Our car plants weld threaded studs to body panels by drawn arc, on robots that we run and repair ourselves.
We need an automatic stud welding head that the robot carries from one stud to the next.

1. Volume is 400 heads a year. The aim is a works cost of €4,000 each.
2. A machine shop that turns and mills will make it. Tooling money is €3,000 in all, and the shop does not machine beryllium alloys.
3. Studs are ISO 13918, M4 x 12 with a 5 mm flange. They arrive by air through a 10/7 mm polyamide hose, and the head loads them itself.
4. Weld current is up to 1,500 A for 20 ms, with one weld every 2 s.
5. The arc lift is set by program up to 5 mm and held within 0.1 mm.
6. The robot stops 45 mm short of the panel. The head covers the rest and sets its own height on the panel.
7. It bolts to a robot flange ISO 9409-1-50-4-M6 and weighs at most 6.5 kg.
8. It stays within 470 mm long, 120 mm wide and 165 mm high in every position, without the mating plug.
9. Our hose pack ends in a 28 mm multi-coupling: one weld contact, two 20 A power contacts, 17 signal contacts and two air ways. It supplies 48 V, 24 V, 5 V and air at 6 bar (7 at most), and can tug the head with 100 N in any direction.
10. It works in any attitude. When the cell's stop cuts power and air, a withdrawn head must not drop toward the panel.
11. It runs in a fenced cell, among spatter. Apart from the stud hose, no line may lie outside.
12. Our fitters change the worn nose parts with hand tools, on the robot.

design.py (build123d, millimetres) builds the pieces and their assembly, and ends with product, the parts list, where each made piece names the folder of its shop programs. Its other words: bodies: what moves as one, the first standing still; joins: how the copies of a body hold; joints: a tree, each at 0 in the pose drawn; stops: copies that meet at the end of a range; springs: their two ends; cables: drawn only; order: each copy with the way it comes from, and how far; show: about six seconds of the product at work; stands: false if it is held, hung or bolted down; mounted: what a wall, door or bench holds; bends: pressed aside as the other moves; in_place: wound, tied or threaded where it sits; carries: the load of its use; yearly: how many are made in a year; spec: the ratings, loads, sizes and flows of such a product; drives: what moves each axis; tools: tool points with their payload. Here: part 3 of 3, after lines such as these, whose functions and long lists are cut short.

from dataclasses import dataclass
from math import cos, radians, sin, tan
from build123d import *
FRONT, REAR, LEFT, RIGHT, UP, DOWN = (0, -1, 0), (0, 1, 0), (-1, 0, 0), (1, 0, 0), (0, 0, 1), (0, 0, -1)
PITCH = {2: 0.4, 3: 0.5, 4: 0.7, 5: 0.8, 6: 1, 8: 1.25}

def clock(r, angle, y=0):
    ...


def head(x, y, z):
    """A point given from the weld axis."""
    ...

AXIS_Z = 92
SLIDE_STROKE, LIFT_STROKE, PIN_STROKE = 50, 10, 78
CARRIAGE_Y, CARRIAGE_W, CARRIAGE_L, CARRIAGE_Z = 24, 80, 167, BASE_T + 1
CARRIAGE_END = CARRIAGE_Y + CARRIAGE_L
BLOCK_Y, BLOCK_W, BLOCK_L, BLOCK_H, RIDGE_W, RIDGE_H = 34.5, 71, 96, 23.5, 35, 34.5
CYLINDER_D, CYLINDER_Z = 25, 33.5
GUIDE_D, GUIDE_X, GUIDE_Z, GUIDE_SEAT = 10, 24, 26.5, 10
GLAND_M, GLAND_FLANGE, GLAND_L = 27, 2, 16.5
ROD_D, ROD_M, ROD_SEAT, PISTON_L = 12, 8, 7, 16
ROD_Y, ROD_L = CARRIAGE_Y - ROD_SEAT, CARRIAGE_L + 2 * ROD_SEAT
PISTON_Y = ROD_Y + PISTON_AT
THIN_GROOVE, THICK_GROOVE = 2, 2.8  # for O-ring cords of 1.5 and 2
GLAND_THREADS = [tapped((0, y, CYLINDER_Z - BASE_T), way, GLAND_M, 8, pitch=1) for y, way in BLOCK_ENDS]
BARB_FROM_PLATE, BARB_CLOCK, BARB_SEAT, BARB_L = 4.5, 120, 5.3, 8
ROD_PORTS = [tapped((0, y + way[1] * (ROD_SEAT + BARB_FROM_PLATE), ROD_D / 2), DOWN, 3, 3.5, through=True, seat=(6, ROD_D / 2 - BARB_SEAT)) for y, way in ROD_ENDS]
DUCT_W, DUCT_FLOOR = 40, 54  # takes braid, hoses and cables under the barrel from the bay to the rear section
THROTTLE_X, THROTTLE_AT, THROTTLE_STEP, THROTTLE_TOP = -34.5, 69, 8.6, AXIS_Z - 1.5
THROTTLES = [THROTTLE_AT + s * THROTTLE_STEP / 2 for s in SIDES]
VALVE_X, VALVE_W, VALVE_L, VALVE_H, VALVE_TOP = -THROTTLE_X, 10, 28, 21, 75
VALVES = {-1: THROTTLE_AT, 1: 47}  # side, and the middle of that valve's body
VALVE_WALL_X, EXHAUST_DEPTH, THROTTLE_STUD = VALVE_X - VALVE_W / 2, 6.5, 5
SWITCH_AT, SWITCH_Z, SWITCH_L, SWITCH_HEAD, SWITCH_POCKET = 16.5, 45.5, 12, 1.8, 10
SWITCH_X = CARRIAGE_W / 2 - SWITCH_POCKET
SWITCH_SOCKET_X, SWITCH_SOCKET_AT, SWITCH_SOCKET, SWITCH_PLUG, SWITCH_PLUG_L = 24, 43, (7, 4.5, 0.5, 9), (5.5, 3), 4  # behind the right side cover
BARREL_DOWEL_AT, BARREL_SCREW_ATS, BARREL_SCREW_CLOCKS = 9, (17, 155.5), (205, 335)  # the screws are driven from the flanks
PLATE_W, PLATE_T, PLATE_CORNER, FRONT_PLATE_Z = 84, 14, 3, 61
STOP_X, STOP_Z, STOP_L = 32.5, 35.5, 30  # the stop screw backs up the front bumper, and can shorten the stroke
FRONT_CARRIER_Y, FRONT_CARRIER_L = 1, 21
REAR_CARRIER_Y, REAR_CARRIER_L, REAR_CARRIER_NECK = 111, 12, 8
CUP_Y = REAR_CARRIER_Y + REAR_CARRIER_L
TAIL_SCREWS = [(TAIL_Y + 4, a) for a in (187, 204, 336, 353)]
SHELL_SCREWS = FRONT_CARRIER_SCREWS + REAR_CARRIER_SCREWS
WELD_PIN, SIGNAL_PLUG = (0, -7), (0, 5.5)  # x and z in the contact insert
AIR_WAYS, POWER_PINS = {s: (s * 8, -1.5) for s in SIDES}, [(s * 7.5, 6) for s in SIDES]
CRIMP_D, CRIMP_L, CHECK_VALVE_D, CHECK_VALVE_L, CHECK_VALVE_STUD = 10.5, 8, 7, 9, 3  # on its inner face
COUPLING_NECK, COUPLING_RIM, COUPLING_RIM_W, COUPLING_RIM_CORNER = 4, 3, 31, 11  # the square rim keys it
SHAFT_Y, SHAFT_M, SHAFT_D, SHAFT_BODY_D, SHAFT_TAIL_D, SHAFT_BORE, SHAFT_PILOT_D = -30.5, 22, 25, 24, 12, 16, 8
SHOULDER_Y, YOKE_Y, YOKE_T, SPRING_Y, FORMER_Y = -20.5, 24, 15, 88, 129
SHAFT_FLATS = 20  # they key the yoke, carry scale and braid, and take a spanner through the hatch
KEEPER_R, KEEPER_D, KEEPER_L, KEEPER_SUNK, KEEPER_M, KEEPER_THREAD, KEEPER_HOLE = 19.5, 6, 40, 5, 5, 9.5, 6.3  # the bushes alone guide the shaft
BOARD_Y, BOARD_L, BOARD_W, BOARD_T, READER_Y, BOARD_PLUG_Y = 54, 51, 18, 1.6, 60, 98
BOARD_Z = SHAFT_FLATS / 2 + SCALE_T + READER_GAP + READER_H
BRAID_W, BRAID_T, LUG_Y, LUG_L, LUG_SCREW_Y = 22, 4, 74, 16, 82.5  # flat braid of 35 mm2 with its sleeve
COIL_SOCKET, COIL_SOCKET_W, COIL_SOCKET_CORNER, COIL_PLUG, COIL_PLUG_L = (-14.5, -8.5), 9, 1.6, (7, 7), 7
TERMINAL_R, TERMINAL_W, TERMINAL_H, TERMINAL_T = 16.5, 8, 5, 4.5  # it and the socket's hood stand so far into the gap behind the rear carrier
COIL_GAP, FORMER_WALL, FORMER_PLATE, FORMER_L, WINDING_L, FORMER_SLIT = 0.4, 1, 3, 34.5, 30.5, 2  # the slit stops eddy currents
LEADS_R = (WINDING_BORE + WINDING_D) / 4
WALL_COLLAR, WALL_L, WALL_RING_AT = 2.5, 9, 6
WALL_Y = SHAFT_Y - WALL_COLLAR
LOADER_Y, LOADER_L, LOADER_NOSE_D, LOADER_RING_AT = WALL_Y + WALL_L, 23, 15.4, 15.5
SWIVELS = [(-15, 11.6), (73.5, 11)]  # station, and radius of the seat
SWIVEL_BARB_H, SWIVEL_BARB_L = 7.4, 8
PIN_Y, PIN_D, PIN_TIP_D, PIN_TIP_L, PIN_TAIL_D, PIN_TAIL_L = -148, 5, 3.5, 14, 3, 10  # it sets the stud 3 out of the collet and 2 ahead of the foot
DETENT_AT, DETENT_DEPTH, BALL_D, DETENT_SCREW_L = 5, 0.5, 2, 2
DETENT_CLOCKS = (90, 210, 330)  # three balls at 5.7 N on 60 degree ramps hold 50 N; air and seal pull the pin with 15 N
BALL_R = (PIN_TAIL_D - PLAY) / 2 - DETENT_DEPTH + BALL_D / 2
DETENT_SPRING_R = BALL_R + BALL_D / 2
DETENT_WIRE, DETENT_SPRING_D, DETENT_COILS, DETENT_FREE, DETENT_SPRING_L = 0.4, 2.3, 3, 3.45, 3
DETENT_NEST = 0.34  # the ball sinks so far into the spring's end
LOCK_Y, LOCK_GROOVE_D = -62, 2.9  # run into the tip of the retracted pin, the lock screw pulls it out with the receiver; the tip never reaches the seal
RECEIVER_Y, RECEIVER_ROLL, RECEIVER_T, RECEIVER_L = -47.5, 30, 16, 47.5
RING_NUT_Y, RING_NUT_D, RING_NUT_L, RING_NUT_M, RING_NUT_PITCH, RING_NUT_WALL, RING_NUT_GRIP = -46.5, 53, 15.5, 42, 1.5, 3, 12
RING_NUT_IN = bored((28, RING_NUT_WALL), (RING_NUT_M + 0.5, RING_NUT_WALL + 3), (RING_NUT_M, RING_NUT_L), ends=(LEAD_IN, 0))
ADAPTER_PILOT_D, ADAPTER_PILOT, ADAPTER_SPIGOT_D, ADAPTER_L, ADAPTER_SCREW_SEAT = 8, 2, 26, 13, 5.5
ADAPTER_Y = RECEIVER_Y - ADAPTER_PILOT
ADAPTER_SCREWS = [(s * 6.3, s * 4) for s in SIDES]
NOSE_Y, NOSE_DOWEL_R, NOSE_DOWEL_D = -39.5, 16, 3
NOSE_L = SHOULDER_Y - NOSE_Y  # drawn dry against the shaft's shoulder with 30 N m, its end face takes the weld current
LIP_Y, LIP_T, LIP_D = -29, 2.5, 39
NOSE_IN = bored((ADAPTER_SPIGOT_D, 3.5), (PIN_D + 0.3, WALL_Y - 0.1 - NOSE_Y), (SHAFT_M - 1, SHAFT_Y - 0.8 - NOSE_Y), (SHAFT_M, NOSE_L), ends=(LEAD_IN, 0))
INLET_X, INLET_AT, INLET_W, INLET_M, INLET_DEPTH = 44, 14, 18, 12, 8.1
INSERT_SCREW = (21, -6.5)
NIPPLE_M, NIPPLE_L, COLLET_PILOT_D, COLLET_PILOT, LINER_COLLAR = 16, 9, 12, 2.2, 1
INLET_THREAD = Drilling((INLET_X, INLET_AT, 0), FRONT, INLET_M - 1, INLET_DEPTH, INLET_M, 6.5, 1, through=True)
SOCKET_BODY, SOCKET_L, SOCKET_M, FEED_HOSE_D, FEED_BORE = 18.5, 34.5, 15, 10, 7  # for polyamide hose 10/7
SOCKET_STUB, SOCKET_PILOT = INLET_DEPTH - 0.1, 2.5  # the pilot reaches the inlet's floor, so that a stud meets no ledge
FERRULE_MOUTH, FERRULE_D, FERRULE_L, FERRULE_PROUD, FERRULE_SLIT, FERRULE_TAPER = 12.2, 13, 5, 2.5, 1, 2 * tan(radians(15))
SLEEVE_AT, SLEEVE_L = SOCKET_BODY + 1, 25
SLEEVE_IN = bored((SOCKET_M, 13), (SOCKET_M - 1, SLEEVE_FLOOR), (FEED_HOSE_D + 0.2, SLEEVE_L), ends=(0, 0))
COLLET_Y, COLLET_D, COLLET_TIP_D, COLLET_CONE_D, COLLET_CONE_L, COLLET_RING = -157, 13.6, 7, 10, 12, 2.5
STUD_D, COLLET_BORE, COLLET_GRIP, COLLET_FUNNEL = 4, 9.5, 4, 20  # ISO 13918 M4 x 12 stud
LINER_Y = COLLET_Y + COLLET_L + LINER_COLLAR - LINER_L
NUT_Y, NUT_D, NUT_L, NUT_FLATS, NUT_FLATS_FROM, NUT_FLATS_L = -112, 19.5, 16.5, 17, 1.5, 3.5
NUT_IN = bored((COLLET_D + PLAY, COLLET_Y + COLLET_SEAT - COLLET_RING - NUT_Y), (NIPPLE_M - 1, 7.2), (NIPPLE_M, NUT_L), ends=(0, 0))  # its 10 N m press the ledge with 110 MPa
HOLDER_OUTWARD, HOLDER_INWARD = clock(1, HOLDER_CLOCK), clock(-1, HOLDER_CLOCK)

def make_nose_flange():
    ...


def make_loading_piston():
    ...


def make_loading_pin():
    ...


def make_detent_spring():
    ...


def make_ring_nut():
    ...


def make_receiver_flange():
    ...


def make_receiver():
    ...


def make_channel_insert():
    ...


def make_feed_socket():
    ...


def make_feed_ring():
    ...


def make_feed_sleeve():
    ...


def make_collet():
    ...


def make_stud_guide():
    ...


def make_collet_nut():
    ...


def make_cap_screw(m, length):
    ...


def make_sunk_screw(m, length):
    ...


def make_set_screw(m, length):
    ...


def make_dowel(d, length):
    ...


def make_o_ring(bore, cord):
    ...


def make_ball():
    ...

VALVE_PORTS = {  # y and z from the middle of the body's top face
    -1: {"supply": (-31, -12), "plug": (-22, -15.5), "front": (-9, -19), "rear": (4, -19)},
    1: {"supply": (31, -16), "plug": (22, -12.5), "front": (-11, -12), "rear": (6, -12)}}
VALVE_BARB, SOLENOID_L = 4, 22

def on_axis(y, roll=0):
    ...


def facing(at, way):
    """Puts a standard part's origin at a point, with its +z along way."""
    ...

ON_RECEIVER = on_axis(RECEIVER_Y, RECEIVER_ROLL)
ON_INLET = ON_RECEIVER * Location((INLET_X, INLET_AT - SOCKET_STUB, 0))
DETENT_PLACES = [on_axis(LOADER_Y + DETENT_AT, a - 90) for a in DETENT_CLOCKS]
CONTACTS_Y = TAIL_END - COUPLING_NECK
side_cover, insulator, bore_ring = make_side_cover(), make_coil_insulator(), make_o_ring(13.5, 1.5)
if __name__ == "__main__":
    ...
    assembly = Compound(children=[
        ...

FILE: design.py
        facing(head(0, WALL_Y + WALL_RING_AT, 0), REAR) * bore_ring,  # End wall ring-1
        facing(head(0, WALL_Y + THIN_GROOVE / 2, 0), REAR) * make_o_ring(5, 1.5),  # Pin seal-1
        on_axis(NOSE_Y, RECEIVER_ROLL) * make_nose_flange(),  # Nose flange-1
        facing(head(*clock(NOSE_DOWEL_R, RECEIVER_ROLL, NOSE_Y - 3)), REAR) * make_dowel(NOSE_DOWEL_D, 8),  # Nose dowel-1
        on_axis(RING_NUT_Y) * make_ring_nut(),  # Ring nut-1
        on_axis(ADAPTER_Y, RECEIVER_ROLL) * make_receiver_flange(),  # Receiver flange-1
        *[ON_RECEIVER * facing((x, ADAPTER_L - ADAPTER_PILOT - ADAPTER_SCREW_SEAT, z), REAR) * make_cap_screw(4, 12) for x, z in ADAPTER_SCREWS],  # Receiver screw
        ON_RECEIVER * make_receiver(),  # Receiver-1
        ON_RECEIVER * make_channel_insert(),  # Channel insert-1
        ON_RECEIVER * Location((*INSERT_SCREW, RECEIVER_T / 2)) * make_sunk_screw(3, 16),  # Insert screw-1
        ON_RECEIVER * Location((0, LOCK_Y - RECEIVER_Y, RECEIVER_T / 2)) * make_set_screw(4, 5),  # Lock screw-1
        ON_INLET * make_feed_socket(),  # Feed socket-1
        ON_INLET * Location((0, SOCKET_L + FERRULE_PROUD - FERRULE_L, 0)) * make_feed_ring(),  # Feed ring-1
        ON_INLET * Location((0, SLEEVE_AT, 0)) * make_feed_sleeve(),  # Feed sleeve-1
        on_axis(LINER_Y) * make_stud_guide(),  # Stud guide-1
        on_axis(COLLET_Y) * make_collet(),  # Collet-1
        on_axis(NUT_Y, RECEIVER_ROLL) * make_collet_nut(),  # Collet nut-1
        on_axis(LOADER_Y) * make_loading_piston(),  # Loading piston-1
        facing(head(0, LOADER_Y + LOADER_RING_AT, 0), REAR) * bore_ring,  # Loading piston ring-1
        on_axis(PIN_Y) * make_loading_pin(),  # Loading pin-1
        *[place * Location((0, 0, BALL_R)) * make_ball() for place in DETENT_PLACES],  # Detent ball
        *[place * Location((0, 0, DETENT_SPRING_R - DETENT_NEST)) * make_detent_spring() for place in DETENT_PLACES],  # Detent spring
        *[place * Location((0, 0, DETENT_SPRING_R - DETENT_NEST + DETENT_SPRING_L + DETENT_SCREW_L)) * make_set_screw(3, DETENT_SCREW_L) for place in DETENT_PLACES],  # Detent screw
    ])


# ================================================================ product
ALUMINIUM, BRASS, BRONZE, STEEL, STAINLESS, LAMINATE = "aluminium 6061-T6", "brass C360", "phosphor bronze", "free-cutting steel 11SMnPb30", "stainless steel 303", "phenolic laminate"
RED_BRONZE = "#b87352 bronze"
GREY, DARK, BLACK = "#b4b2a8 anodised aluminium", "#6f6f6c anodised aluminium", "#3a3b3a anodised aluminium"
MULTI_COUPLING = "multi-coupling connector 28 mm: 8 mm weld contact, 2 power contacts 20 A 60 V, 17 signal contacts in a shield, 2 air ways"
COIL_CONNECTOR, SWITCH_CONNECTOR = "keyed latching connector, 4 poles, 8.5 A", "keyed latching connector, 3 poles, 1 A"


def copies(name, count, first=1):
    return [f"{name}-{k}" for k in range(first, first + count)]


def thread(male, d, pitch, y0, y1, x=0, z=0):
    return {"male": male, "d": d, "pitch": pitch, "from": [x, y0, z], "to": [x, y1, z]}


def stud(d, pitch, z0, z1):
    return {"male": True, "d": d, "pitch": pitch, "from": [0, 0, z0], "to": [0, 0, z1]}


def made(name, material, finish, *threads):
    return {name: {"folder": name.lower().replace(" ", "_"), "material": material, "finish": finish, **({"threads": list(threads)} if threads else {})}}


def put(names, way=None, travel=None):
    step = {"put": [names] if isinstance(names, str) else names}
    return {**step, "from": list(way), "travel": travel} if way else step


def air(inlet, outlet, bore, **more):
    return {"of": "air", "bar": 6, "in": inlet, "out": outlet, "bore": bore, **more}


def group(name, *steps):
    return {"group": name, "steps": list(steps)}


EXHAUSTS = [{"male": False, "d": 5, "pitch": PITCH[5], "from": [0, y - THROTTLE_AT, 0], "to": [0, y - THROTTLE_AT, -EXHAUST_DEPTH]} for y in THROTTLES]
RECEIVER_UP, RECEIVER_DOWN = clock(1, 90 + RECEIVER_ROLL), clock(-1, 90 + RECEIVER_ROLL)
HOSE, SIGNAL, BRAID = "#2f6fd0 plastic", "black rubber", "#b5452c rubber"


def run(corners, r):
    """Points and directions along a line whose corners are rounded; a corner is x, y and z from the weld axis."""
    points = [Vector(head(*corner)) for corner in corners]
    ways = [(b - a).normalized() for a, b in zip(points, points[1:])]
    stops = [(points[0], ways[0])]
    for p, before, after in zip(points[1:], ways, ways[1:]):
        half = radians(before.get_angle(after)) / 2
        middle = p + (after - before).normalized() * r * (1 / cos(half) - 1)
        stops += [(p - before * r * tan(half), before), (middle, (before + after).normalized()), (p + after * r * tan(half), after)]
    return [*stops, (points[-1], ways[-1])]


def cable(d, finish, fixed, lifted=()):
    """Every bend has three diameters. From the end of the lifted run to the start of the fixed one, which points the other way, a free U rolls with the lift."""
    runs = [(body, run(corners, 3 * d)) for body, corners in (("lift", lifted), ("carriage", fixed)) if corners]
    return {"d": d, "finish": finish, "through": [[body, tuple(p), tuple(way)] for body, stops in runs for p, way in stops]}


def from_valve(side, name, x):
    """From a valve's port inward to x."""
    y, z = VALVE_PORTS[side][name]
    return [(side * r, CARRIAGE_Y + VALVES[side] + y, VALVE_TOP + z - AXIS_Z) for r in (VALVE_WALL_X - VALVE_BARB, x)]


def from_rod(port):
    return [(x, ROD_Y + port.at[1], z + CYLINDER_Z - AXIS_Z) for x, _, z in (clock(BARB_SEAT + BARB_L + up, BARB_CLOCK) for up in (0, 13.5))]


def from_swivel(k, length):
    y, r = SWIVELS[k]
    return [(r + SWIVEL_BARB_H, y + SWIVEL_BARB_L + on, 0) for on in (0, length)]


def to_contact(x, z, bend_y, proud=0):
    return [(x, bend_y, z), (x, CONTACTS_Y - proud, z)]


BRAID_Z, LUG_Z = DUCT_FLOOR + BRAID_T / 2 - AXIS_Z, -(SHAFT_FLATS + BRAID_T) / 2
COIL_X, COIL_Z = COIL_SOCKET
CABLES = [
    # The flat braid, BRAID_W wide: its U lies under the shaft with a radius of 12, and rolls 5 along the duct's floor. Its end is rolled up and crimped.
    cable(BRAID_T, BRAID, [(0, LUG_Y + 4, BRAID_Z), (0, 179.5, BRAID_Z), *to_contact(*WELD_PIN, 208.5, CRIMP_L)], [(0, LUG_Y, LUG_Z), (0, LUG_Y - 1, LUG_Z)]),
    # Both ends of the winding, sleeved, and the thermistor's twin lead pass through the former to the terminal.
    *[cable(d, SIGNAL, [], [(x, FORMER_Y + on, LEADS_R + z) for on in (0, FORMER_PLATE)]) for d, x, z in ((1, -0.6, 0), (1, 0.6, 0), (0.8, 0, -0.8))],
    # The coil's cable: its U lies across the stroke, 43 long, so the lift only sways it.
    cable(
        3, SIGNAL, [(x, CUP_Y + TERMINAL_T / 2, COIL_Z - 2) for x in (TERMINAL_W / 2 + 1, COIL_X + COIL_SOCKET_W / 2)],
        [(TERMINAL_W / 2 + on, FORMER_Y - TERMINAL_T / 2, TERMINAL_R) for on in (0, 1)]),
    cable(3, SIGNAL, [(COIL_X, REAR_CARRIER_Y - COIL_PLUG_L, COIL_Z), (COIL_X, 94.5, COIL_Z), (-9, 94.5, -32), (-11, 178.5, -32), (-4.5, 195, -15), *to_contact(*POWER_PINS[0], 209)]),
    cable(3.5, SIGNAL, [
        (0.8 - BOARD_W / 2, BOARD_PLUG_Y, BOARD_Z - 1.5), (-19.5, BOARD_PLUG_Y, BOARD_Z - 1.5),
        (-17.5, 96, -28), (-17.5, 183.5, -26.5), (-11, 195.5, 2), *to_contact(-1.5, 7, 209.5)]),
    cable(2, SIGNAL, [*from_valve(-1, "plug", 18.5), (-18.5, 183.5, -30), (-14, 204.5, -0.5), *to_contact(-1, 3, 214)]),
    cable(2, SIGNAL, [*from_valve(1, "plug", 18.8), (18, 182, -25), (10.5, 197, -0.5), *to_contact(2, 7, 218)]),
    cable(2, SIGNAL, [
        (SWITCH_X + SWITCH_HEAD, CARRIAGE_Y + SWITCH_AT, SWITCH_Z - AXIS_Z), (38.5, CARRIAGE_Y + SWITCH_AT, SWITCH_Z - AXIS_Z), (38.5, 54, -36),
        *[(SWITCH_SOCKET_X, CARRIAGE_Y + y, DUCT_FLOOR + SWITCH_SOCKET[1] / 2 - AXIS_Z) for y in (SWITCH_SOCKET_AT - 13, SWITCH_SOCKET_AT - SWITCH_PLUG_L)]]),
    cable(2, SIGNAL, [
        *[(SWITCH_SOCKET_X, CARRIAGE_Y + SWITCH_SOCKET_AT + SWITCH_SOCKET[3] + on, DUCT_FLOOR + SWITCH_SOCKET[1] / 2 - AXIS_Z) for on in (0, 5)],
        (18.5, 100, -36.5), (17.5, 181.5, -28), (10, 199.5, -5), *to_contact(2, 4, 215)]),
    cable(4, HOSE, [*from_valve(-1, "supply", 13.3), (-14, 180.5, -30), (-12.5, 197, -13.5), *to_contact(*AIR_WAYS[-1], 207, CHECK_VALVE_L)]),
    cable(4, HOSE, [*from_valve(1, "supply", 13.3), (14, 182, -29), (9, 194, -13), *to_contact(*AIR_WAYS[1], 212, VALVE_BARB)]),
    *[cable(4, HOSE, [*from_valve(-1, name, 13.3), *from_rod(port)[::-1]]) for name, port in zip(("front", "rear"), ROD_PORTS)],
    # The pin's two hoses roll beside the braid, with radii of 11 and 14.
    cable(3, HOSE, [(14, 69.5, -29), *from_valve(1, "front", 14)[::-1]], [*from_swivel(0, 52), (16.5, 60, -6.5), (16.5, 64.5, -6.5)]),
    cable(3, HOSE, [(16.3, 87, -29), *from_valve(1, "rear", 16.3)[::-1]], from_swivel(1, 0.5)),
]

product = {
    "name": "Stud welding head with linear motor and pneumatic slide",
    "yearly": 400,
    "pieces": {
        **made("Base plate", ALUMINIUM, BLACK),
        **made("Slide block", ALUMINIUM, DARK, *[thread(False, GLAND_M, 1, h.at[1], h.at[1] + h.along[1] * h.thread_depth, z=h.at[2]) for h in GLAND_THREADS]),
        **made("Gland", BRONZE, "bronze", thread(True, GLAND_M, 1, 4, 9)),
        **made("Slide piston", BRASS, "brass"),
        **made("Piston rod", STAINLESS, "stainless steel"),
        **made("Guide rod", "bearing steel 100Cr6", "steel"),
        **made("Carriage", ALUMINIUM, "#b9b29c anodised aluminium"),
        **made("Front plate", ALUMINIUM, BLACK),
        **made("Rear plate", ALUMINIUM, GREY, thread(False, 5, PITCH[5], 0, PLATE_T, STOP_X, STOP_Z)),
        **made("Side cover", "aluminium 5052-H32", DARK),
        **made("Side bracket", ALUMINIUM, "aluminium"),
        **made("Feed cradle", ALUMINIUM, "aluminium"),
        **made("Cradle lid", "aluminium 5052-H32", "aluminium"),
        **made("Barrel", ALUMINIUM, GREY),
        **made("Rear section", ALUMINIUM, GREY),
        **made("Coupling flange", ALUMINIUM, "aluminium"),
        **made("Front carrier", LAMINATE, "#7a4a25 plastic"),
        **made("Rear carrier", LAMINATE, "#7a4a25 plastic"),
        **made("Magnet cup", STEEL, "zinc steel"),
        **made("Magnet core", STEEL, "zinc steel"),
        **made("Board arm", ALUMINIUM, "aluminium"),
        **made("Encoder board", "FR4", "green plastic"),
        **made("Boot", "rubber CR", "#454547 rubber"),
        **made("Foot holder", ALUMINIUM, "#a3a5a0 anodised aluminium"),
        **made("Socket cap", ALUMINIUM, "#a3a5a0 anodised aluminium"),
        **made("Foot", "alloy steel 42CrMo4", "brass"),
        **made("Foot collar", STEEL, "blackened steel"),
        **made("Main spring", "spring steel", "steel"),
        **made("Lift shaft", BRASS, "nickel", thread(True, SHAFT_M, 1, 0, 8)),
        **made("Keeper yoke", ALUMINIUM, "aluminium"),
        **made("Coil former", ALUMINIUM, DARK),
        **made("Coil insulator", LAMINATE, "#7a4a25 plastic"),
        **made("End wall", BRONZE, "bronze"),
        **made("Nose flange", BRASS, "brass", thread(True, RING_NUT_M, RING_NUT_PITCH, 0, LIP_Y - NOSE_Y), thread(False, SHAFT_M, 1, NOSE_IN[-2][1], NOSE_L)),
        **made("Ring nut", STEEL, "zinc steel", thread(False, RING_NUT_M, RING_NUT_PITCH, RING_NUT_IN[-2][1], RING_NUT_L)),
        **made("Receiver flange", BRONZE, RED_BRONZE),
        **made("Receiver", BRONZE, RED_BRONZE, thread(True, NIPPLE_M, 1, -RECEIVER_L - NIPPLE_L, -RECEIVER_L - 2), thread(False, INLET_M, 1, INLET_AT, INLET_AT - INLET_THREAD.thread_depth, INLET_X)),
        **made("Channel insert", BRONZE, RED_BRONZE),
        **made("Feed socket", STEEL, "blackened steel", thread(True, INLET_M, 1, SOCKET_PILOT, SOCKET_STUB - 1.5), thread(True, SOCKET_M, 1, SOCKET_BODY + 2, SOCKET_BODY + 11)),
        **made("Feed ring", BRASS, "brass"),
        **made("Feed sleeve", "acetal (POM)", "#4c4d4c plastic", thread(False, SOCKET_M, 1, 0, SLEEVE_IN[1][1])),
        **made("Collet", BRONZE, RED_BRONZE),  # hard-drawn bar, which springs back from 550 MPa
        **made("Collet nut", BRONZE, RED_BRONZE, thread(False, NIPPLE_M, 1, NUT_IN[-2][1], NUT_L)),
        **made("Loading piston", BRONZE, "bronze"),
        **made("Loading pin", "tool steel O1", "steel"),
        **made("Detent spring", "spring steel", "steel"),
        **made("Stud guide", STAINLESS, "stainless steel"),
        **{name: {"bought": size} for name, size in {
            "Block screw": "ISO4762 M5x16", "Plate screw": "ISO4762 M5x16", "Cup floor screw": "ISO4762 M5x16", "Cup wall screw": "ISO10642 M3x6",
            "Barrel screw": "ISO4762 M5x10", "Cap screw": "ISO4762 M5x14", "Foot screw": "ISO4762 M5x8", "Pinch screw": "ISO4762 M5x12",
            "Coil screw": "ISO4762 M5x12", "Core screw": "ISO4762 M6x16", "Guide screw": "ISO4762 M4x14", "Cover screw": "ISO4762 M4x10",
            "Earth screw": "ISO4762 M4x8", "Flange screw": "ISO4762 M4x25", "Clamp screw": "ISO4762 M4x10", "Lug screw": "ISO4762 M6x16",
            "Receiver screw": "ISO4762 M4x12", "Arm screw": "ISO4762 M3x12", "Valve screw": "ISO4762 M3x12", "Lid screw": "ISO4762 M3x8", "Board screw": "ISO4762 M2x6",
            "Bracket screw": "ISO7380 M4x10", "Rod screw": "ISO10642 M8x16", "Carrier screw": "ISO10642 M3x12", "Section screw": "ISO10642 M3x6", "Target screw": "ISO10642 M3x6",
            "Insert screw": "ISO10642 M3x16", "Stop screw": "ISO4026 M5x30", "Collar screw": "ISO4026 M4x5", "Lock screw": "ISO4026 M4x5",
            "Detent screw": "ISO4026 M3x2", "Stop nut": "ISO4035 M5", "Earth washer": "ISO7089 M4", "Lug washer": "ISO7089 M6", "Piston clip": "DIN6799 9",
            "Block dowel": "ISO2338 4x12", "Plate dowel": "ISO2338 4x12", "Barrel dowel": "ISO2338 4x12", "Nose dowel": "ISO2338 3x8", "Detent ball": "BALL 2",
            "Gland ring": "ORING 22.5x1.5", "Rod seal": "ORING 12x2", "Slide piston ring": "ORING 21.5x2", "End wall ring": "ORING 13.5x1.5",
            "Loading piston ring": "ORING 13.5x1.5", "Pin seal": "ORING 5x1.5", "Rod ring": "ORING 9.5x1.5"}.items()},
        "Ball bushing": {"bought": "linear ball bushing LM10UU", "material": "steel", "finish": "steel", "grams": 30},
        "Front bush": {"bought": "PTFE-lined plain bush 25 x 28 x 20", "material": "bronze", "finish": "bronze", "grams": 19},
        "Rear bush": {"bought": "PTFE-lined plain bush 12 x 14 x 10", "material": "bronze", "finish": "bronze", "grams": 3},
        "Buffer": {"bought": "polyurethane buffer washer 6.4 x 9 x 3", "material": "TPU", "finish": "#c98a2b plastic", "grams": 0.2},
        "Bumper": {"bought": "polyurethane buffer washer 20 x 24 x 3", "material": "TPU", "finish": "#c98a2b plastic", "grams": 0.5},
        "Seat washer": {"bought": "shim ring DIN 988 13 x 19 x 1", "material": "steel", "finish": "steel", "grams": 1.2},
        "Coil washer": {"bought": "large washer ISO 7093 M5", "material": "steel", "finish": "zinc steel", "grams": 1.5},
        "Keeper screw": {"bought": "shoulder screw ISO 7379 6 x 40, M5", "material": "steel", "finish": "steel", "grams": 12, "threads": [stud(KEEPER_M, PITCH[KEEPER_M], -KEEPER_L, -KEEPER_L - KEEPER_THREAD)]},
        "Magnet": {"bought": "neodymium ring magnet N42SH, radially poled, 47 x 40 x 28", "material": "steel", "finish": "nickel", "grams": 100},
        "Winding": {"bought": "enamelled copper wire 0.5 mm class 180, 444 turns, 4.3 ohm, with a thermistor wound in", "material": "copper", "finish": "copper", "grams": 86},
        "Coil terminal": {"bought": "solder terminal block with cable clamp, 4 poles", "material": "PBT-GF30", "finish": "black plastic", "grams": 0.5},
        "Coil socket": {"bought": COIL_CONNECTOR, "material": "PA6", "finish": "black plastic", "grams": 1.5},
        "Coil plug": {"bought": COIL_CONNECTOR, "material": "PA6", "finish": "black plastic", "grams": 1},
        "Switch socket": {"bought": SWITCH_CONNECTOR, "material": "PA6", "finish": "white plastic", "grams": 0.3},
        "Switch plug": {"bought": SWITCH_CONNECTOR, "material": "PA6", "finish": "white plastic", "grams": 0.2},
        "Scale strip": {"bought": "reflective glass scale 6 x 2 x 24, 0.085 mm pitch", "material": "glass", "finish": "chrome", "grams": 0.7},
        "Cable lug": {"bought": "pressed cable lug of a flat braid 35 mm2, 6.6 hole", "material": "copper", "finish": "tin", "grams": 11},
        "Check valve": {"bought": "non-return valve M5 with barb for 4 mm hose", "material": "brass", "finish": "nickel", "grams": 2, "threads": [stud(5, PITCH[5], 0, -CHECK_VALVE_STUD)]},
        "Rod barb": {"bought": "barbed fitting M3 for 4 mm hose", "material": "brass", "finish": "brass", "grams": 0.6, "threads": [stud(3, PITCH[3], 0, -2.2)]},
        "Air swivel": {"bought": "swivel elbow fitting M5 for 3 mm hose, 1 mm orifice", "material": "brass", "finish": "brass", "grams": 4, "threads": [stud(5, PITCH[5], 0, -2.8)]},
        "Throttle": {"bought": "exhaust throttle with silencer M5", "material": "brass", "finish": "blackened steel", "grams": 2.5, "threads": [stud(5, PITCH[5], 0, -THROTTLE_STUD)]},
        "Slide valve": {"bought": "5/2 solenoid valve with spring return, 10 mm, 24 V 1 W, ports right", "material": "aluminium", "finish": "#2c4f8a plastic", "grams": 25, "threads": EXHAUSTS},
        "Pin valve": {"bought": "5/2 solenoid valve with spring return, 10 mm, 24 V 1 W, ports left", "material": "aluminium", "finish": "#2c4f8a plastic", "grams": 25, "threads": EXHAUSTS},
        "Slide switch": {"bought": "inductive proximity sensor M5 x 0.5, 0.8 mm range, 24 V PNP", "material": "stainless steel", "finish": "stainless steel", "grams": 2, "threads": [stud(5, 0.5, 0, -SWITCH_L)]},
        "Coupling": {"bought": MULTI_COUPLING, "material": "brass", "finish": "nickel", "grams": 45},
        "Contact insert": {
            "bought": MULTI_COUPLING, "material": "PBT-GF30", "finish": "black plastic", "grams": 45,
            "threads": [thread(False, 5, PITCH[5], -COUPLING_NECK, CHECK_VALVE_STUD + 2 - COUPLING_NECK, *AIR_WAYS[-1])]},
    },
    "bodies": {
        "base": ["Base plate-1", "Slide block-1"],
        "carriage": [
            *[f"{name}-1" for name in (
                "Carriage", "Piston rod", "Rod ring", "Slide piston", "Slide piston ring", "Front plate", "Rear plate", "Stop screw", "Stop nut", "Side bracket", "Feed cradle", "Cradle lid",
                "Earth screw", "Slide valve", "Pin valve", "Slide switch", "Switch socket", "Switch plug", "Barrel", "Cup wall screw", "Barrel dowel", "Front carrier", "Rear carrier",
                "Front bush", "Rear bush", "Magnet cup", "Magnet core", "Core screw", "Magnet", "Coil socket", "Coil plug", "Board arm", "Encoder board", "Rear section", "Coupling",
                "Contact insert", "Check valve", "Coupling flange", "Boot", "Foot holder", "Socket cap", "Pinch screw", "Foot", "Foot collar", "Collar screw", "Seat washer", "Main spring")],
            *[copy for name in (
                "Bumper", "Piston clip", "Rod barb", "Guide rod", "Rod screw", "Side cover", "Earth washer", "Throttle", "Barrel screw", "Cup floor screw", "Arm screw", "Board screw",
                "Cap screw", "Foot screw") for copy in copies(name, 2)],
            *[copy for name in ("Plate screw", "Plate dowel", "Guide screw", "Bracket screw", "Valve screw", "Section screw", "Flange screw", "Lid screw", "Buffer") for copy in copies(name, 4)],
            *copies("Carrier screw", 3), *copies("Cover screw", 6)],
        "lift": [
            *[f"{name}-1" for name in (
                "Lift shaft", "Scale strip", "Keeper yoke", "Clamp screw", "Cable lug", "Lug washer", "Lug screw", "Coil former", "Winding", "Coil terminal", "Coil washer",
                "Coil screw", "End wall", "End wall ring", "Pin seal", "Nose flange", "Nose dowel", "Ring nut", "Receiver flange", "Receiver", "Channel insert", "Insert screw",
                "Lock screw", "Feed socket", "Feed ring", "Feed sleeve", "Stud guide", "Collet", "Collet nut")],
            *[copy for name in ("Air swivel", "Keeper screw", "Coil insulator", "Receiver screw") for copy in copies(name, 2)]],
        "pin": ["Loading piston-1", "Loading piston ring-1", "Loading pin-1", *copies("Detent ball", 3), *copies("Detent spring", 3), *copies("Detent screw", 3)],
    },
    "joins": [
        *[[copy, "Base plate-1", "press"] for copy in copies("Block dowel", 2)],
        *[[copy, "Carriage-1", "press"] for copy in [*copies("Plate dowel", 4), "Barrel dowel-1"]],
        *[[copy, "Front carrier-1", "glue"] for copy in [*copies("Buffer", 4), "Front bush-1"]],
        *[[copy, "Rear carrier-1", "glue"] for copy in ("Rear bush-1", "Coil socket-1")],
        *[[copy, "Coil former-1", "glue"] for copy in ("Winding-1", "Coil terminal-1")],
        *[[copy, "Slide piston-1", "glue"] for copy in copies("Bumper", 2)],
        ["Magnet-1", "Magnet cup-1", "glue"], ["Scale strip-1", "Lift shaft-1", "glue"], ["Switch socket-1", "Carriage-1", "glue"], ["Nose dowel-1", "Nose flange-1", "press"],
        ["Cable lug-1", "Lift shaft-1", "clamp"],  # by the lug screw, drawn dry with 8 N m
        ["Keeper yoke-1", "Lift shaft-1", "clamp"], ["Foot holder-1", "Barrel-1", "clamp"], ["Boot-1", "Barrel-1", "snap"],
        ["Loading pin-1", "Detent ball-1", "snap"],  # three sprung balls in its groove, which let go at 50 N
        # Screwed, with a removable thread locker that also seals the air; no joint of the weld circuit has it
        *[[copy, "Piston rod-1", "glue"] for copy in [*copies("Rod screw", 2), *copies("Rod barb", 2)]],
        *[[copy, "Lift shaft-1", "glue"] for copy in ["Coil screw-1", *copies("Air swivel", 2)]],
        *[[copy, "Loading piston-1", "glue"] for copy in copies("Detent screw", 3)],
        *[[copy, "Keeper yoke-1", "glue"] for copy in copies("Keeper screw", 2)],
        ["Lock screw-1", "Receiver-1", "glue"],
    ],
    "joints": [
        {"name": "slide", "type": "slide", "on": "base", "moves": "carriage", "at": [GUIDE_X, BLOCK_Y + BLOCK_L / 2, GUIDE_Z], "axis": FRONT, "range": [0, SLIDE_STROKE]},
        {"name": "lift", "type": "slide", "on": "carriage", "moves": "lift", "at": head(0, FRONT_CARRIER_Y, 0), "axis": REAR, "range": [0, LIFT_STROKE]},
        {"name": "load", "type": "slide", "on": "lift", "moves": "pin", "at": head(0, LOADER_Y, 0), "axis": REAR, "range": [0, PIN_STROKE]},
    ],
    "stops": [
        {"joint": "slide", "at": 0, "between": ["Bumper-2", "Gland-2"]},
        {"joint": "slide", "at": SLIDE_STROKE, "between": ["Bumper-1", "Gland-1"]},
        {"joint": "lift", "at": 0, "between": ["Keeper yoke-1", "Buffer-3"]},
        {"joint": "lift", "at": LIFT_STROKE, "between": ["Keeper screw-1", "Buffer-1"]},
        {"joint": "load", "at": 0, "between": ["Loading piston-1", "End wall-1"]},
        {"joint": "load", "at": PIN_STROKE, "between": ["Loading piston-1", "Lift shaft-1"]},
    ],
    "drives": [
        {"joint": "slide", "by": ["Slide block-1", "Slide piston-1"], "rated": 225, "peak": 260, "speed": 300, "brake": False},  # 378 mm2 at 6 and 7 bar
        {"joint": "lift", "by": ["Magnet-1", "Winding-1"], "rated": 40, "peak": 90, "speed": 800, "brake": False},
        {"joint": "load", "by": ["Lift shaft-1", "Loading piston-1"], "rated": 105, "peak": 125, "speed": 500, "brake": False},  # 181 mm2 at 6 and 7 bar
    ],
    "tools": [{"on": "Collet-1", "at": head(0, COLLET_Y, 0), "payload_kg": 0.01}],
    "springs": [{"copy": "Main spring-1", "from": ["lift", head(0, SPRING_Y, 0)], "to": ["carriage", head(0, REAR_CARRIER_Y, 0)]}],
    "bends": [["Boot-1", "Nose flange-1"], ["Boot-1", "Ring nut-1"]],  # its lip is stretched into the nose flange's groove and moves with it
    # Every rail comes from the weld cabinet through the coupling. The cell's stop cuts weld current, coil amplifier and valves there and vents the air:
    # the slide valve springs to "back", and the check valve keeps the air behind it, so the slide stays back with 225 N against its weight of 46 N while the seals hold air. The pawl for a long stop is still to come.
    # Weld, 900 A for 20 ms every 2 s (1500 A at most, 150 A rms): the braid to the lug, then shaft, nose and collet over bare, bolted faces; back by the work's earth lead.
    # 24 V, 0.1 A: two outputs and two 2-core cables to the valves; one input and a 3-core cable to the slide switch's socket.
    # 5 V, 0.2 A: a shielded 8-core cable to J1 of the encoder board, with A, B and index as RS-422 pairs. Signal contacts: 8 + 4 + 3 + 2, and the shield.
    # Air, 6 bar: a hose to each valve, and two from each valve to its cylinder.
    "cables": CABLES,  # the six blue ones are air hoses, pushed onto their barbs
    "order": [
        group(
            "piston", put("Piston rod-1"), put("Rod ring-1", FRONT, 100), put("Slide piston-1", FRONT, 110), put(copies("Piston clip", 2), UP, 20),
            put("Slide piston ring-1", FRONT, 100), put("Bumper-1", FRONT, 100), put("Bumper-2", REAR, 100)),
        group("front gland", put("Gland-1"), put("Gland ring-1", REAR, 10), put("Rod seal-1", REAR, 15)),
        group("rear gland", put("Gland-2"), put("Gland ring-2", FRONT, 10), put("Rod seal-2", FRONT, 15)),
        group(
            "cylinder", put("Slide block-1"), put("Target screw-1", RIGHT, 30),
            put(copies("Ball bushing", 2), FRONT, 35), put(copies("Ball bushing", 2, 3), REAR, 35), put("@piston", REAR, 120),
            put("@front gland", FRONT, 40), put("@rear gland", REAR, 90), put(copies("Rod barb", 2), clock(1, BARB_CLOCK), 25), put(copies("Guide rod", 2), REAR, 130)),
        group(
            "loading piston", put("Loading piston-1"), put("Loading piston ring-1", REAR, 15), put("Loading pin-1", FRONT, 15),
            *[put(f"Detent {name}-{k}", clock(1, a), 10) for k, a in enumerate(DETENT_CLOCKS, 1) for name in ("ball", "spring", "screw")]),
        group("end wall", put("End wall-1"), put("End wall ring-1", REAR, 10), put("Pin seal-1", FRONT, 10)),
        group(
            "reader", put("Board arm-1"), put("Encoder board-1", DOWN, 10), put(copies("Board screw", 2), DOWN, 10), put("Rear carrier-1", REAR, 10),
            put(copies("Arm screw", 2), REAR, 25), put("Rear bush-1", REAR, 20), put("Seat washer-1", FRONT, 65), put(["Coil socket-1", "Coil plug-1"], REAR, 25)),
        group(
            "coil", put("Coil former-1"), {"put": ["Winding-1"], "in_place": "wound"}, put("Coil terminal-1", FRONT, 10),
            put("Coil insulator-1", FRONT, 10), put("Coil insulator-2", REAR, 40)),
        group(
            "shaft", put("Lift shaft-1"), put("Keeper yoke-1", REAR, 115), put("Clamp screw-1", UP, 25), put("Air swivel-2", RIGHT, 15), put("Scale strip-1", UP, 20),
            put("Main spring-1", REAR, 55), put("@reader", REAR, 85), put("@coil", REAR, 15), put("Coil washer-1", REAR, 40), put("Coil screw-1", REAR, 50)),
        group("front bearing", put("Front carrier-1"), put("Front bush-1", FRONT, 25), put(copies("Buffer", 2), FRONT, 10), put(copies("Buffer", 2, 3), REAR, 10)),
        group("magnet", put("Magnet cup-1"), put("Magnet core-1", FRONT, 65), put("Core screw-1", REAR, 20), put("Magnet-1", FRONT, 50)),
        # Braid, hoses and cables are fixed to the contact insert on the bench, and threaded through the rear section ahead of it.
        group("coupling", put(["Coupling-1", "Contact insert-1"]), put("Check valve-1", FRONT, 15)),
        group("rear section", put("Rear section-1"), put("@coupling", REAR, 20), put("Coupling flange-1", REAR, 35), put(copies("Flange screw", 4), REAR, 40)),

        # They then lie in the notch and along the barrel's underside, and are bolted and plugged through the hatch.
        group(
            "barrel", put("Barrel-1"), put("@front bearing", FRONT, 35), put("@shaft", REAR, 230),
            *[put(f"Carrier screw-{k}", clock(1, a), 15) for k, (y, a) in enumerate(SHELL_SCREWS, 1)],
            put(copies("Keeper screw", 2), FRONT, 70), put("Air swivel-1", RIGHT, 25), put("@magnet", REAR, 75), put("Cup wall screw-1", DOWN, 15), put("@rear section", REAR, 15),
            *[put(f"Section screw-{k}", clock(1, a), 15) for k, (y, a) in enumerate(TAIL_SCREWS, 1)],
            put("Cable lug-1", DOWN, 25), put("Lug washer-1", DOWN, 25), put("Lug screw-1", DOWN, 30)),
        group(
            "carriage", put("Carriage-1"), put("Barrel dowel-1", UP, 45), put(copies("Plate dowel", 2), FRONT, 10), put(copies("Plate dowel", 2, 3), REAR, 10),
            put(["Switch socket-1", "Switch plug-1"], RIGHT, 25)),
        put("Base plate-1"), put(copies("Block dowel", 2), UP, 10), put("@cylinder", UP, 15), put(copies("Block screw", 4), DOWN, 30), put("@carriage", UP, 45),
        put("Front plate-1", FRONT, 60), put("Rear plate-1", REAR, 75), put([*copies("Plate screw", 2), "Rod screw-1"], FRONT, 70), put([*copies("Plate screw", 2, 3), "Rod screw-2"], REAR, 80),
        put(copies("Guide screw", 2), LEFT, 20), put(copies("Guide screw", 2, 3), RIGHT, 20), put("Stop screw-1", REAR, 35), put("Stop nut-1", REAR, 15),
        put("@barrel", UP, 40), *[put([f"Barrel screw-{k}", f"Cup floor screw-{k}"], clock(1, a), 30) for k, a in enumerate(BARREL_SCREW_CLOCKS, 1)],
        put("Foot holder-1", FRONT, 60), put("Pinch screw-1", RIGHT, 50), put("Socket cap-1", HOLDER_OUTWARD, 20), put(copies("Cap screw", 2), HOLDER_OUTWARD, 25),
        put("@loading piston", FRONT, 40), put("@end wall", FRONT, 130), put("Nose flange-1", FRONT, 130), put("Nose dowel-1", FRONT, 15), put("Boot-1", FRONT, 155),
        group(
            "receiver", put("Receiver-1"), put("Channel insert-1", RECEIVER_DOWN, 15), put(["Insert screw-1", "Lock screw-1"], RECEIVER_UP, 20),
            put("Ring nut-1", REAR, 20), put("Receiver flange-1", REAR, 25), put(copies("Receiver screw", 2), REAR, 30),
            put("Feed socket-1", REAR, 15), put("Feed ring-1", REAR, 10), put("Feed sleeve-1", REAR, 25)),
        put("@receiver", FRONT, 160), put("Stud guide-1", FRONT, 55), put("Collet-1", FRONT, 55), put("Collet nut-1", FRONT, 70),
        put("Slide switch-1", RIGHT, 30), put("Slide valve-1", LEFT, 25), put(copies("Valve screw", 2), LEFT, 25), put(copies("Throttle", 2), UP, 30),
        put("Pin valve-1", RIGHT, 25), put(copies("Valve screw", 2, 3), RIGHT, 25),
        put(["Side cover-1", "Side bracket-1", "Earth washer-1"], LEFT, 20), put("Earth washer-2", LEFT, 20), put(["Side cover-2", "Feed cradle-1"], RIGHT, 30),
        put([*copies("Cover screw", 3), *copies("Bracket screw", 2), "Earth screw-1"], LEFT, 20), put([*copies("Cover screw", 3, 4), *copies("Bracket screw", 2, 3)], RIGHT, 20),
        put("Cradle lid-1", UP, 20), put(copies("Lid screw", 4), UP, 20),
        group("foot", put("Foot-1"), put("Foot collar-1", REAR, 50), put("Collar screw-1", DOWN, 10)),
        put("@foot", FRONT, 185), put(copies("Foot screw", 2), HOLDER_OUTWARD, 15),
    ],
    # A stroke of the lift finds the scale's index. Then one weld: load a stud, advance until the foot lands, lift to draw the arc, plunge, and let the slide pull off.
    "show": [
        {"move": {"lift": LIFT_STROKE}, "seconds": 0.4}, {"move": {"lift": 0}, "seconds": 0.4},
        {"move": {"load": PIN_STROKE}, "seconds": 0.7}, {"move": {"load": 0}, "seconds": 0.6},
        {"move": {"slide": SLIDE_STROKE - 2}, "seconds": 1.2}, {"move": {"slide": SLIDE_STROKE, "lift": 2}, "seconds": 0.3},
        {"move": {"lift": 4}, "seconds": 0.5}, {"move": {"lift": 1}, "seconds": 0.3},
        {"move": {"slide": SLIDE_STROKE - 1, "lift": 0}, "seconds": 0.3}, {"move": {"slide": 0}, "seconds": 1.2},
    ],
    "carries": [{"on": ["Foot-1"], "newtons": 260, "way": REAR}],
    "stands": False,
    "mounted": ["Base plate-1"],
    "spec": {
        "size": [102, 406, 152], "grams": 5980, "mates": [["Base plate-1", "PCD 50"]], "volts": 48,
        "flows": [  # into both ends of both cylinders, and with the stud from the feed hose to the collet
            air((0, CARRIAGE_Y + BARB_FROM_PLATE, CYLINDER_Z), (ROD_D / 2 + 3, PISTON_Y - PISTON_L, CYLINDER_Z), 1.5),
            air((0, CARRIAGE_END - BARB_FROM_PLATE, CYLINDER_Z), (ROD_D / 2 + 1, PISTON_Y + PISTON_L + 3, CYLINDER_Z), 1.5),
            *[air(head(r + 4, y, 0), head(SHAFT_BORE / 2, y, 0), 0.8) for y, r in SWIVELS],
            air(tuple((ON_INLET * Pos(0, SOCKET_BODY, 0)).position), head(PIN_D / 2 + 0.7, RECEIVER_Y - RECEIVER_L, 0), STUD_D + 1, open={"load": PIN_STROKE}),
        ],
    },
}
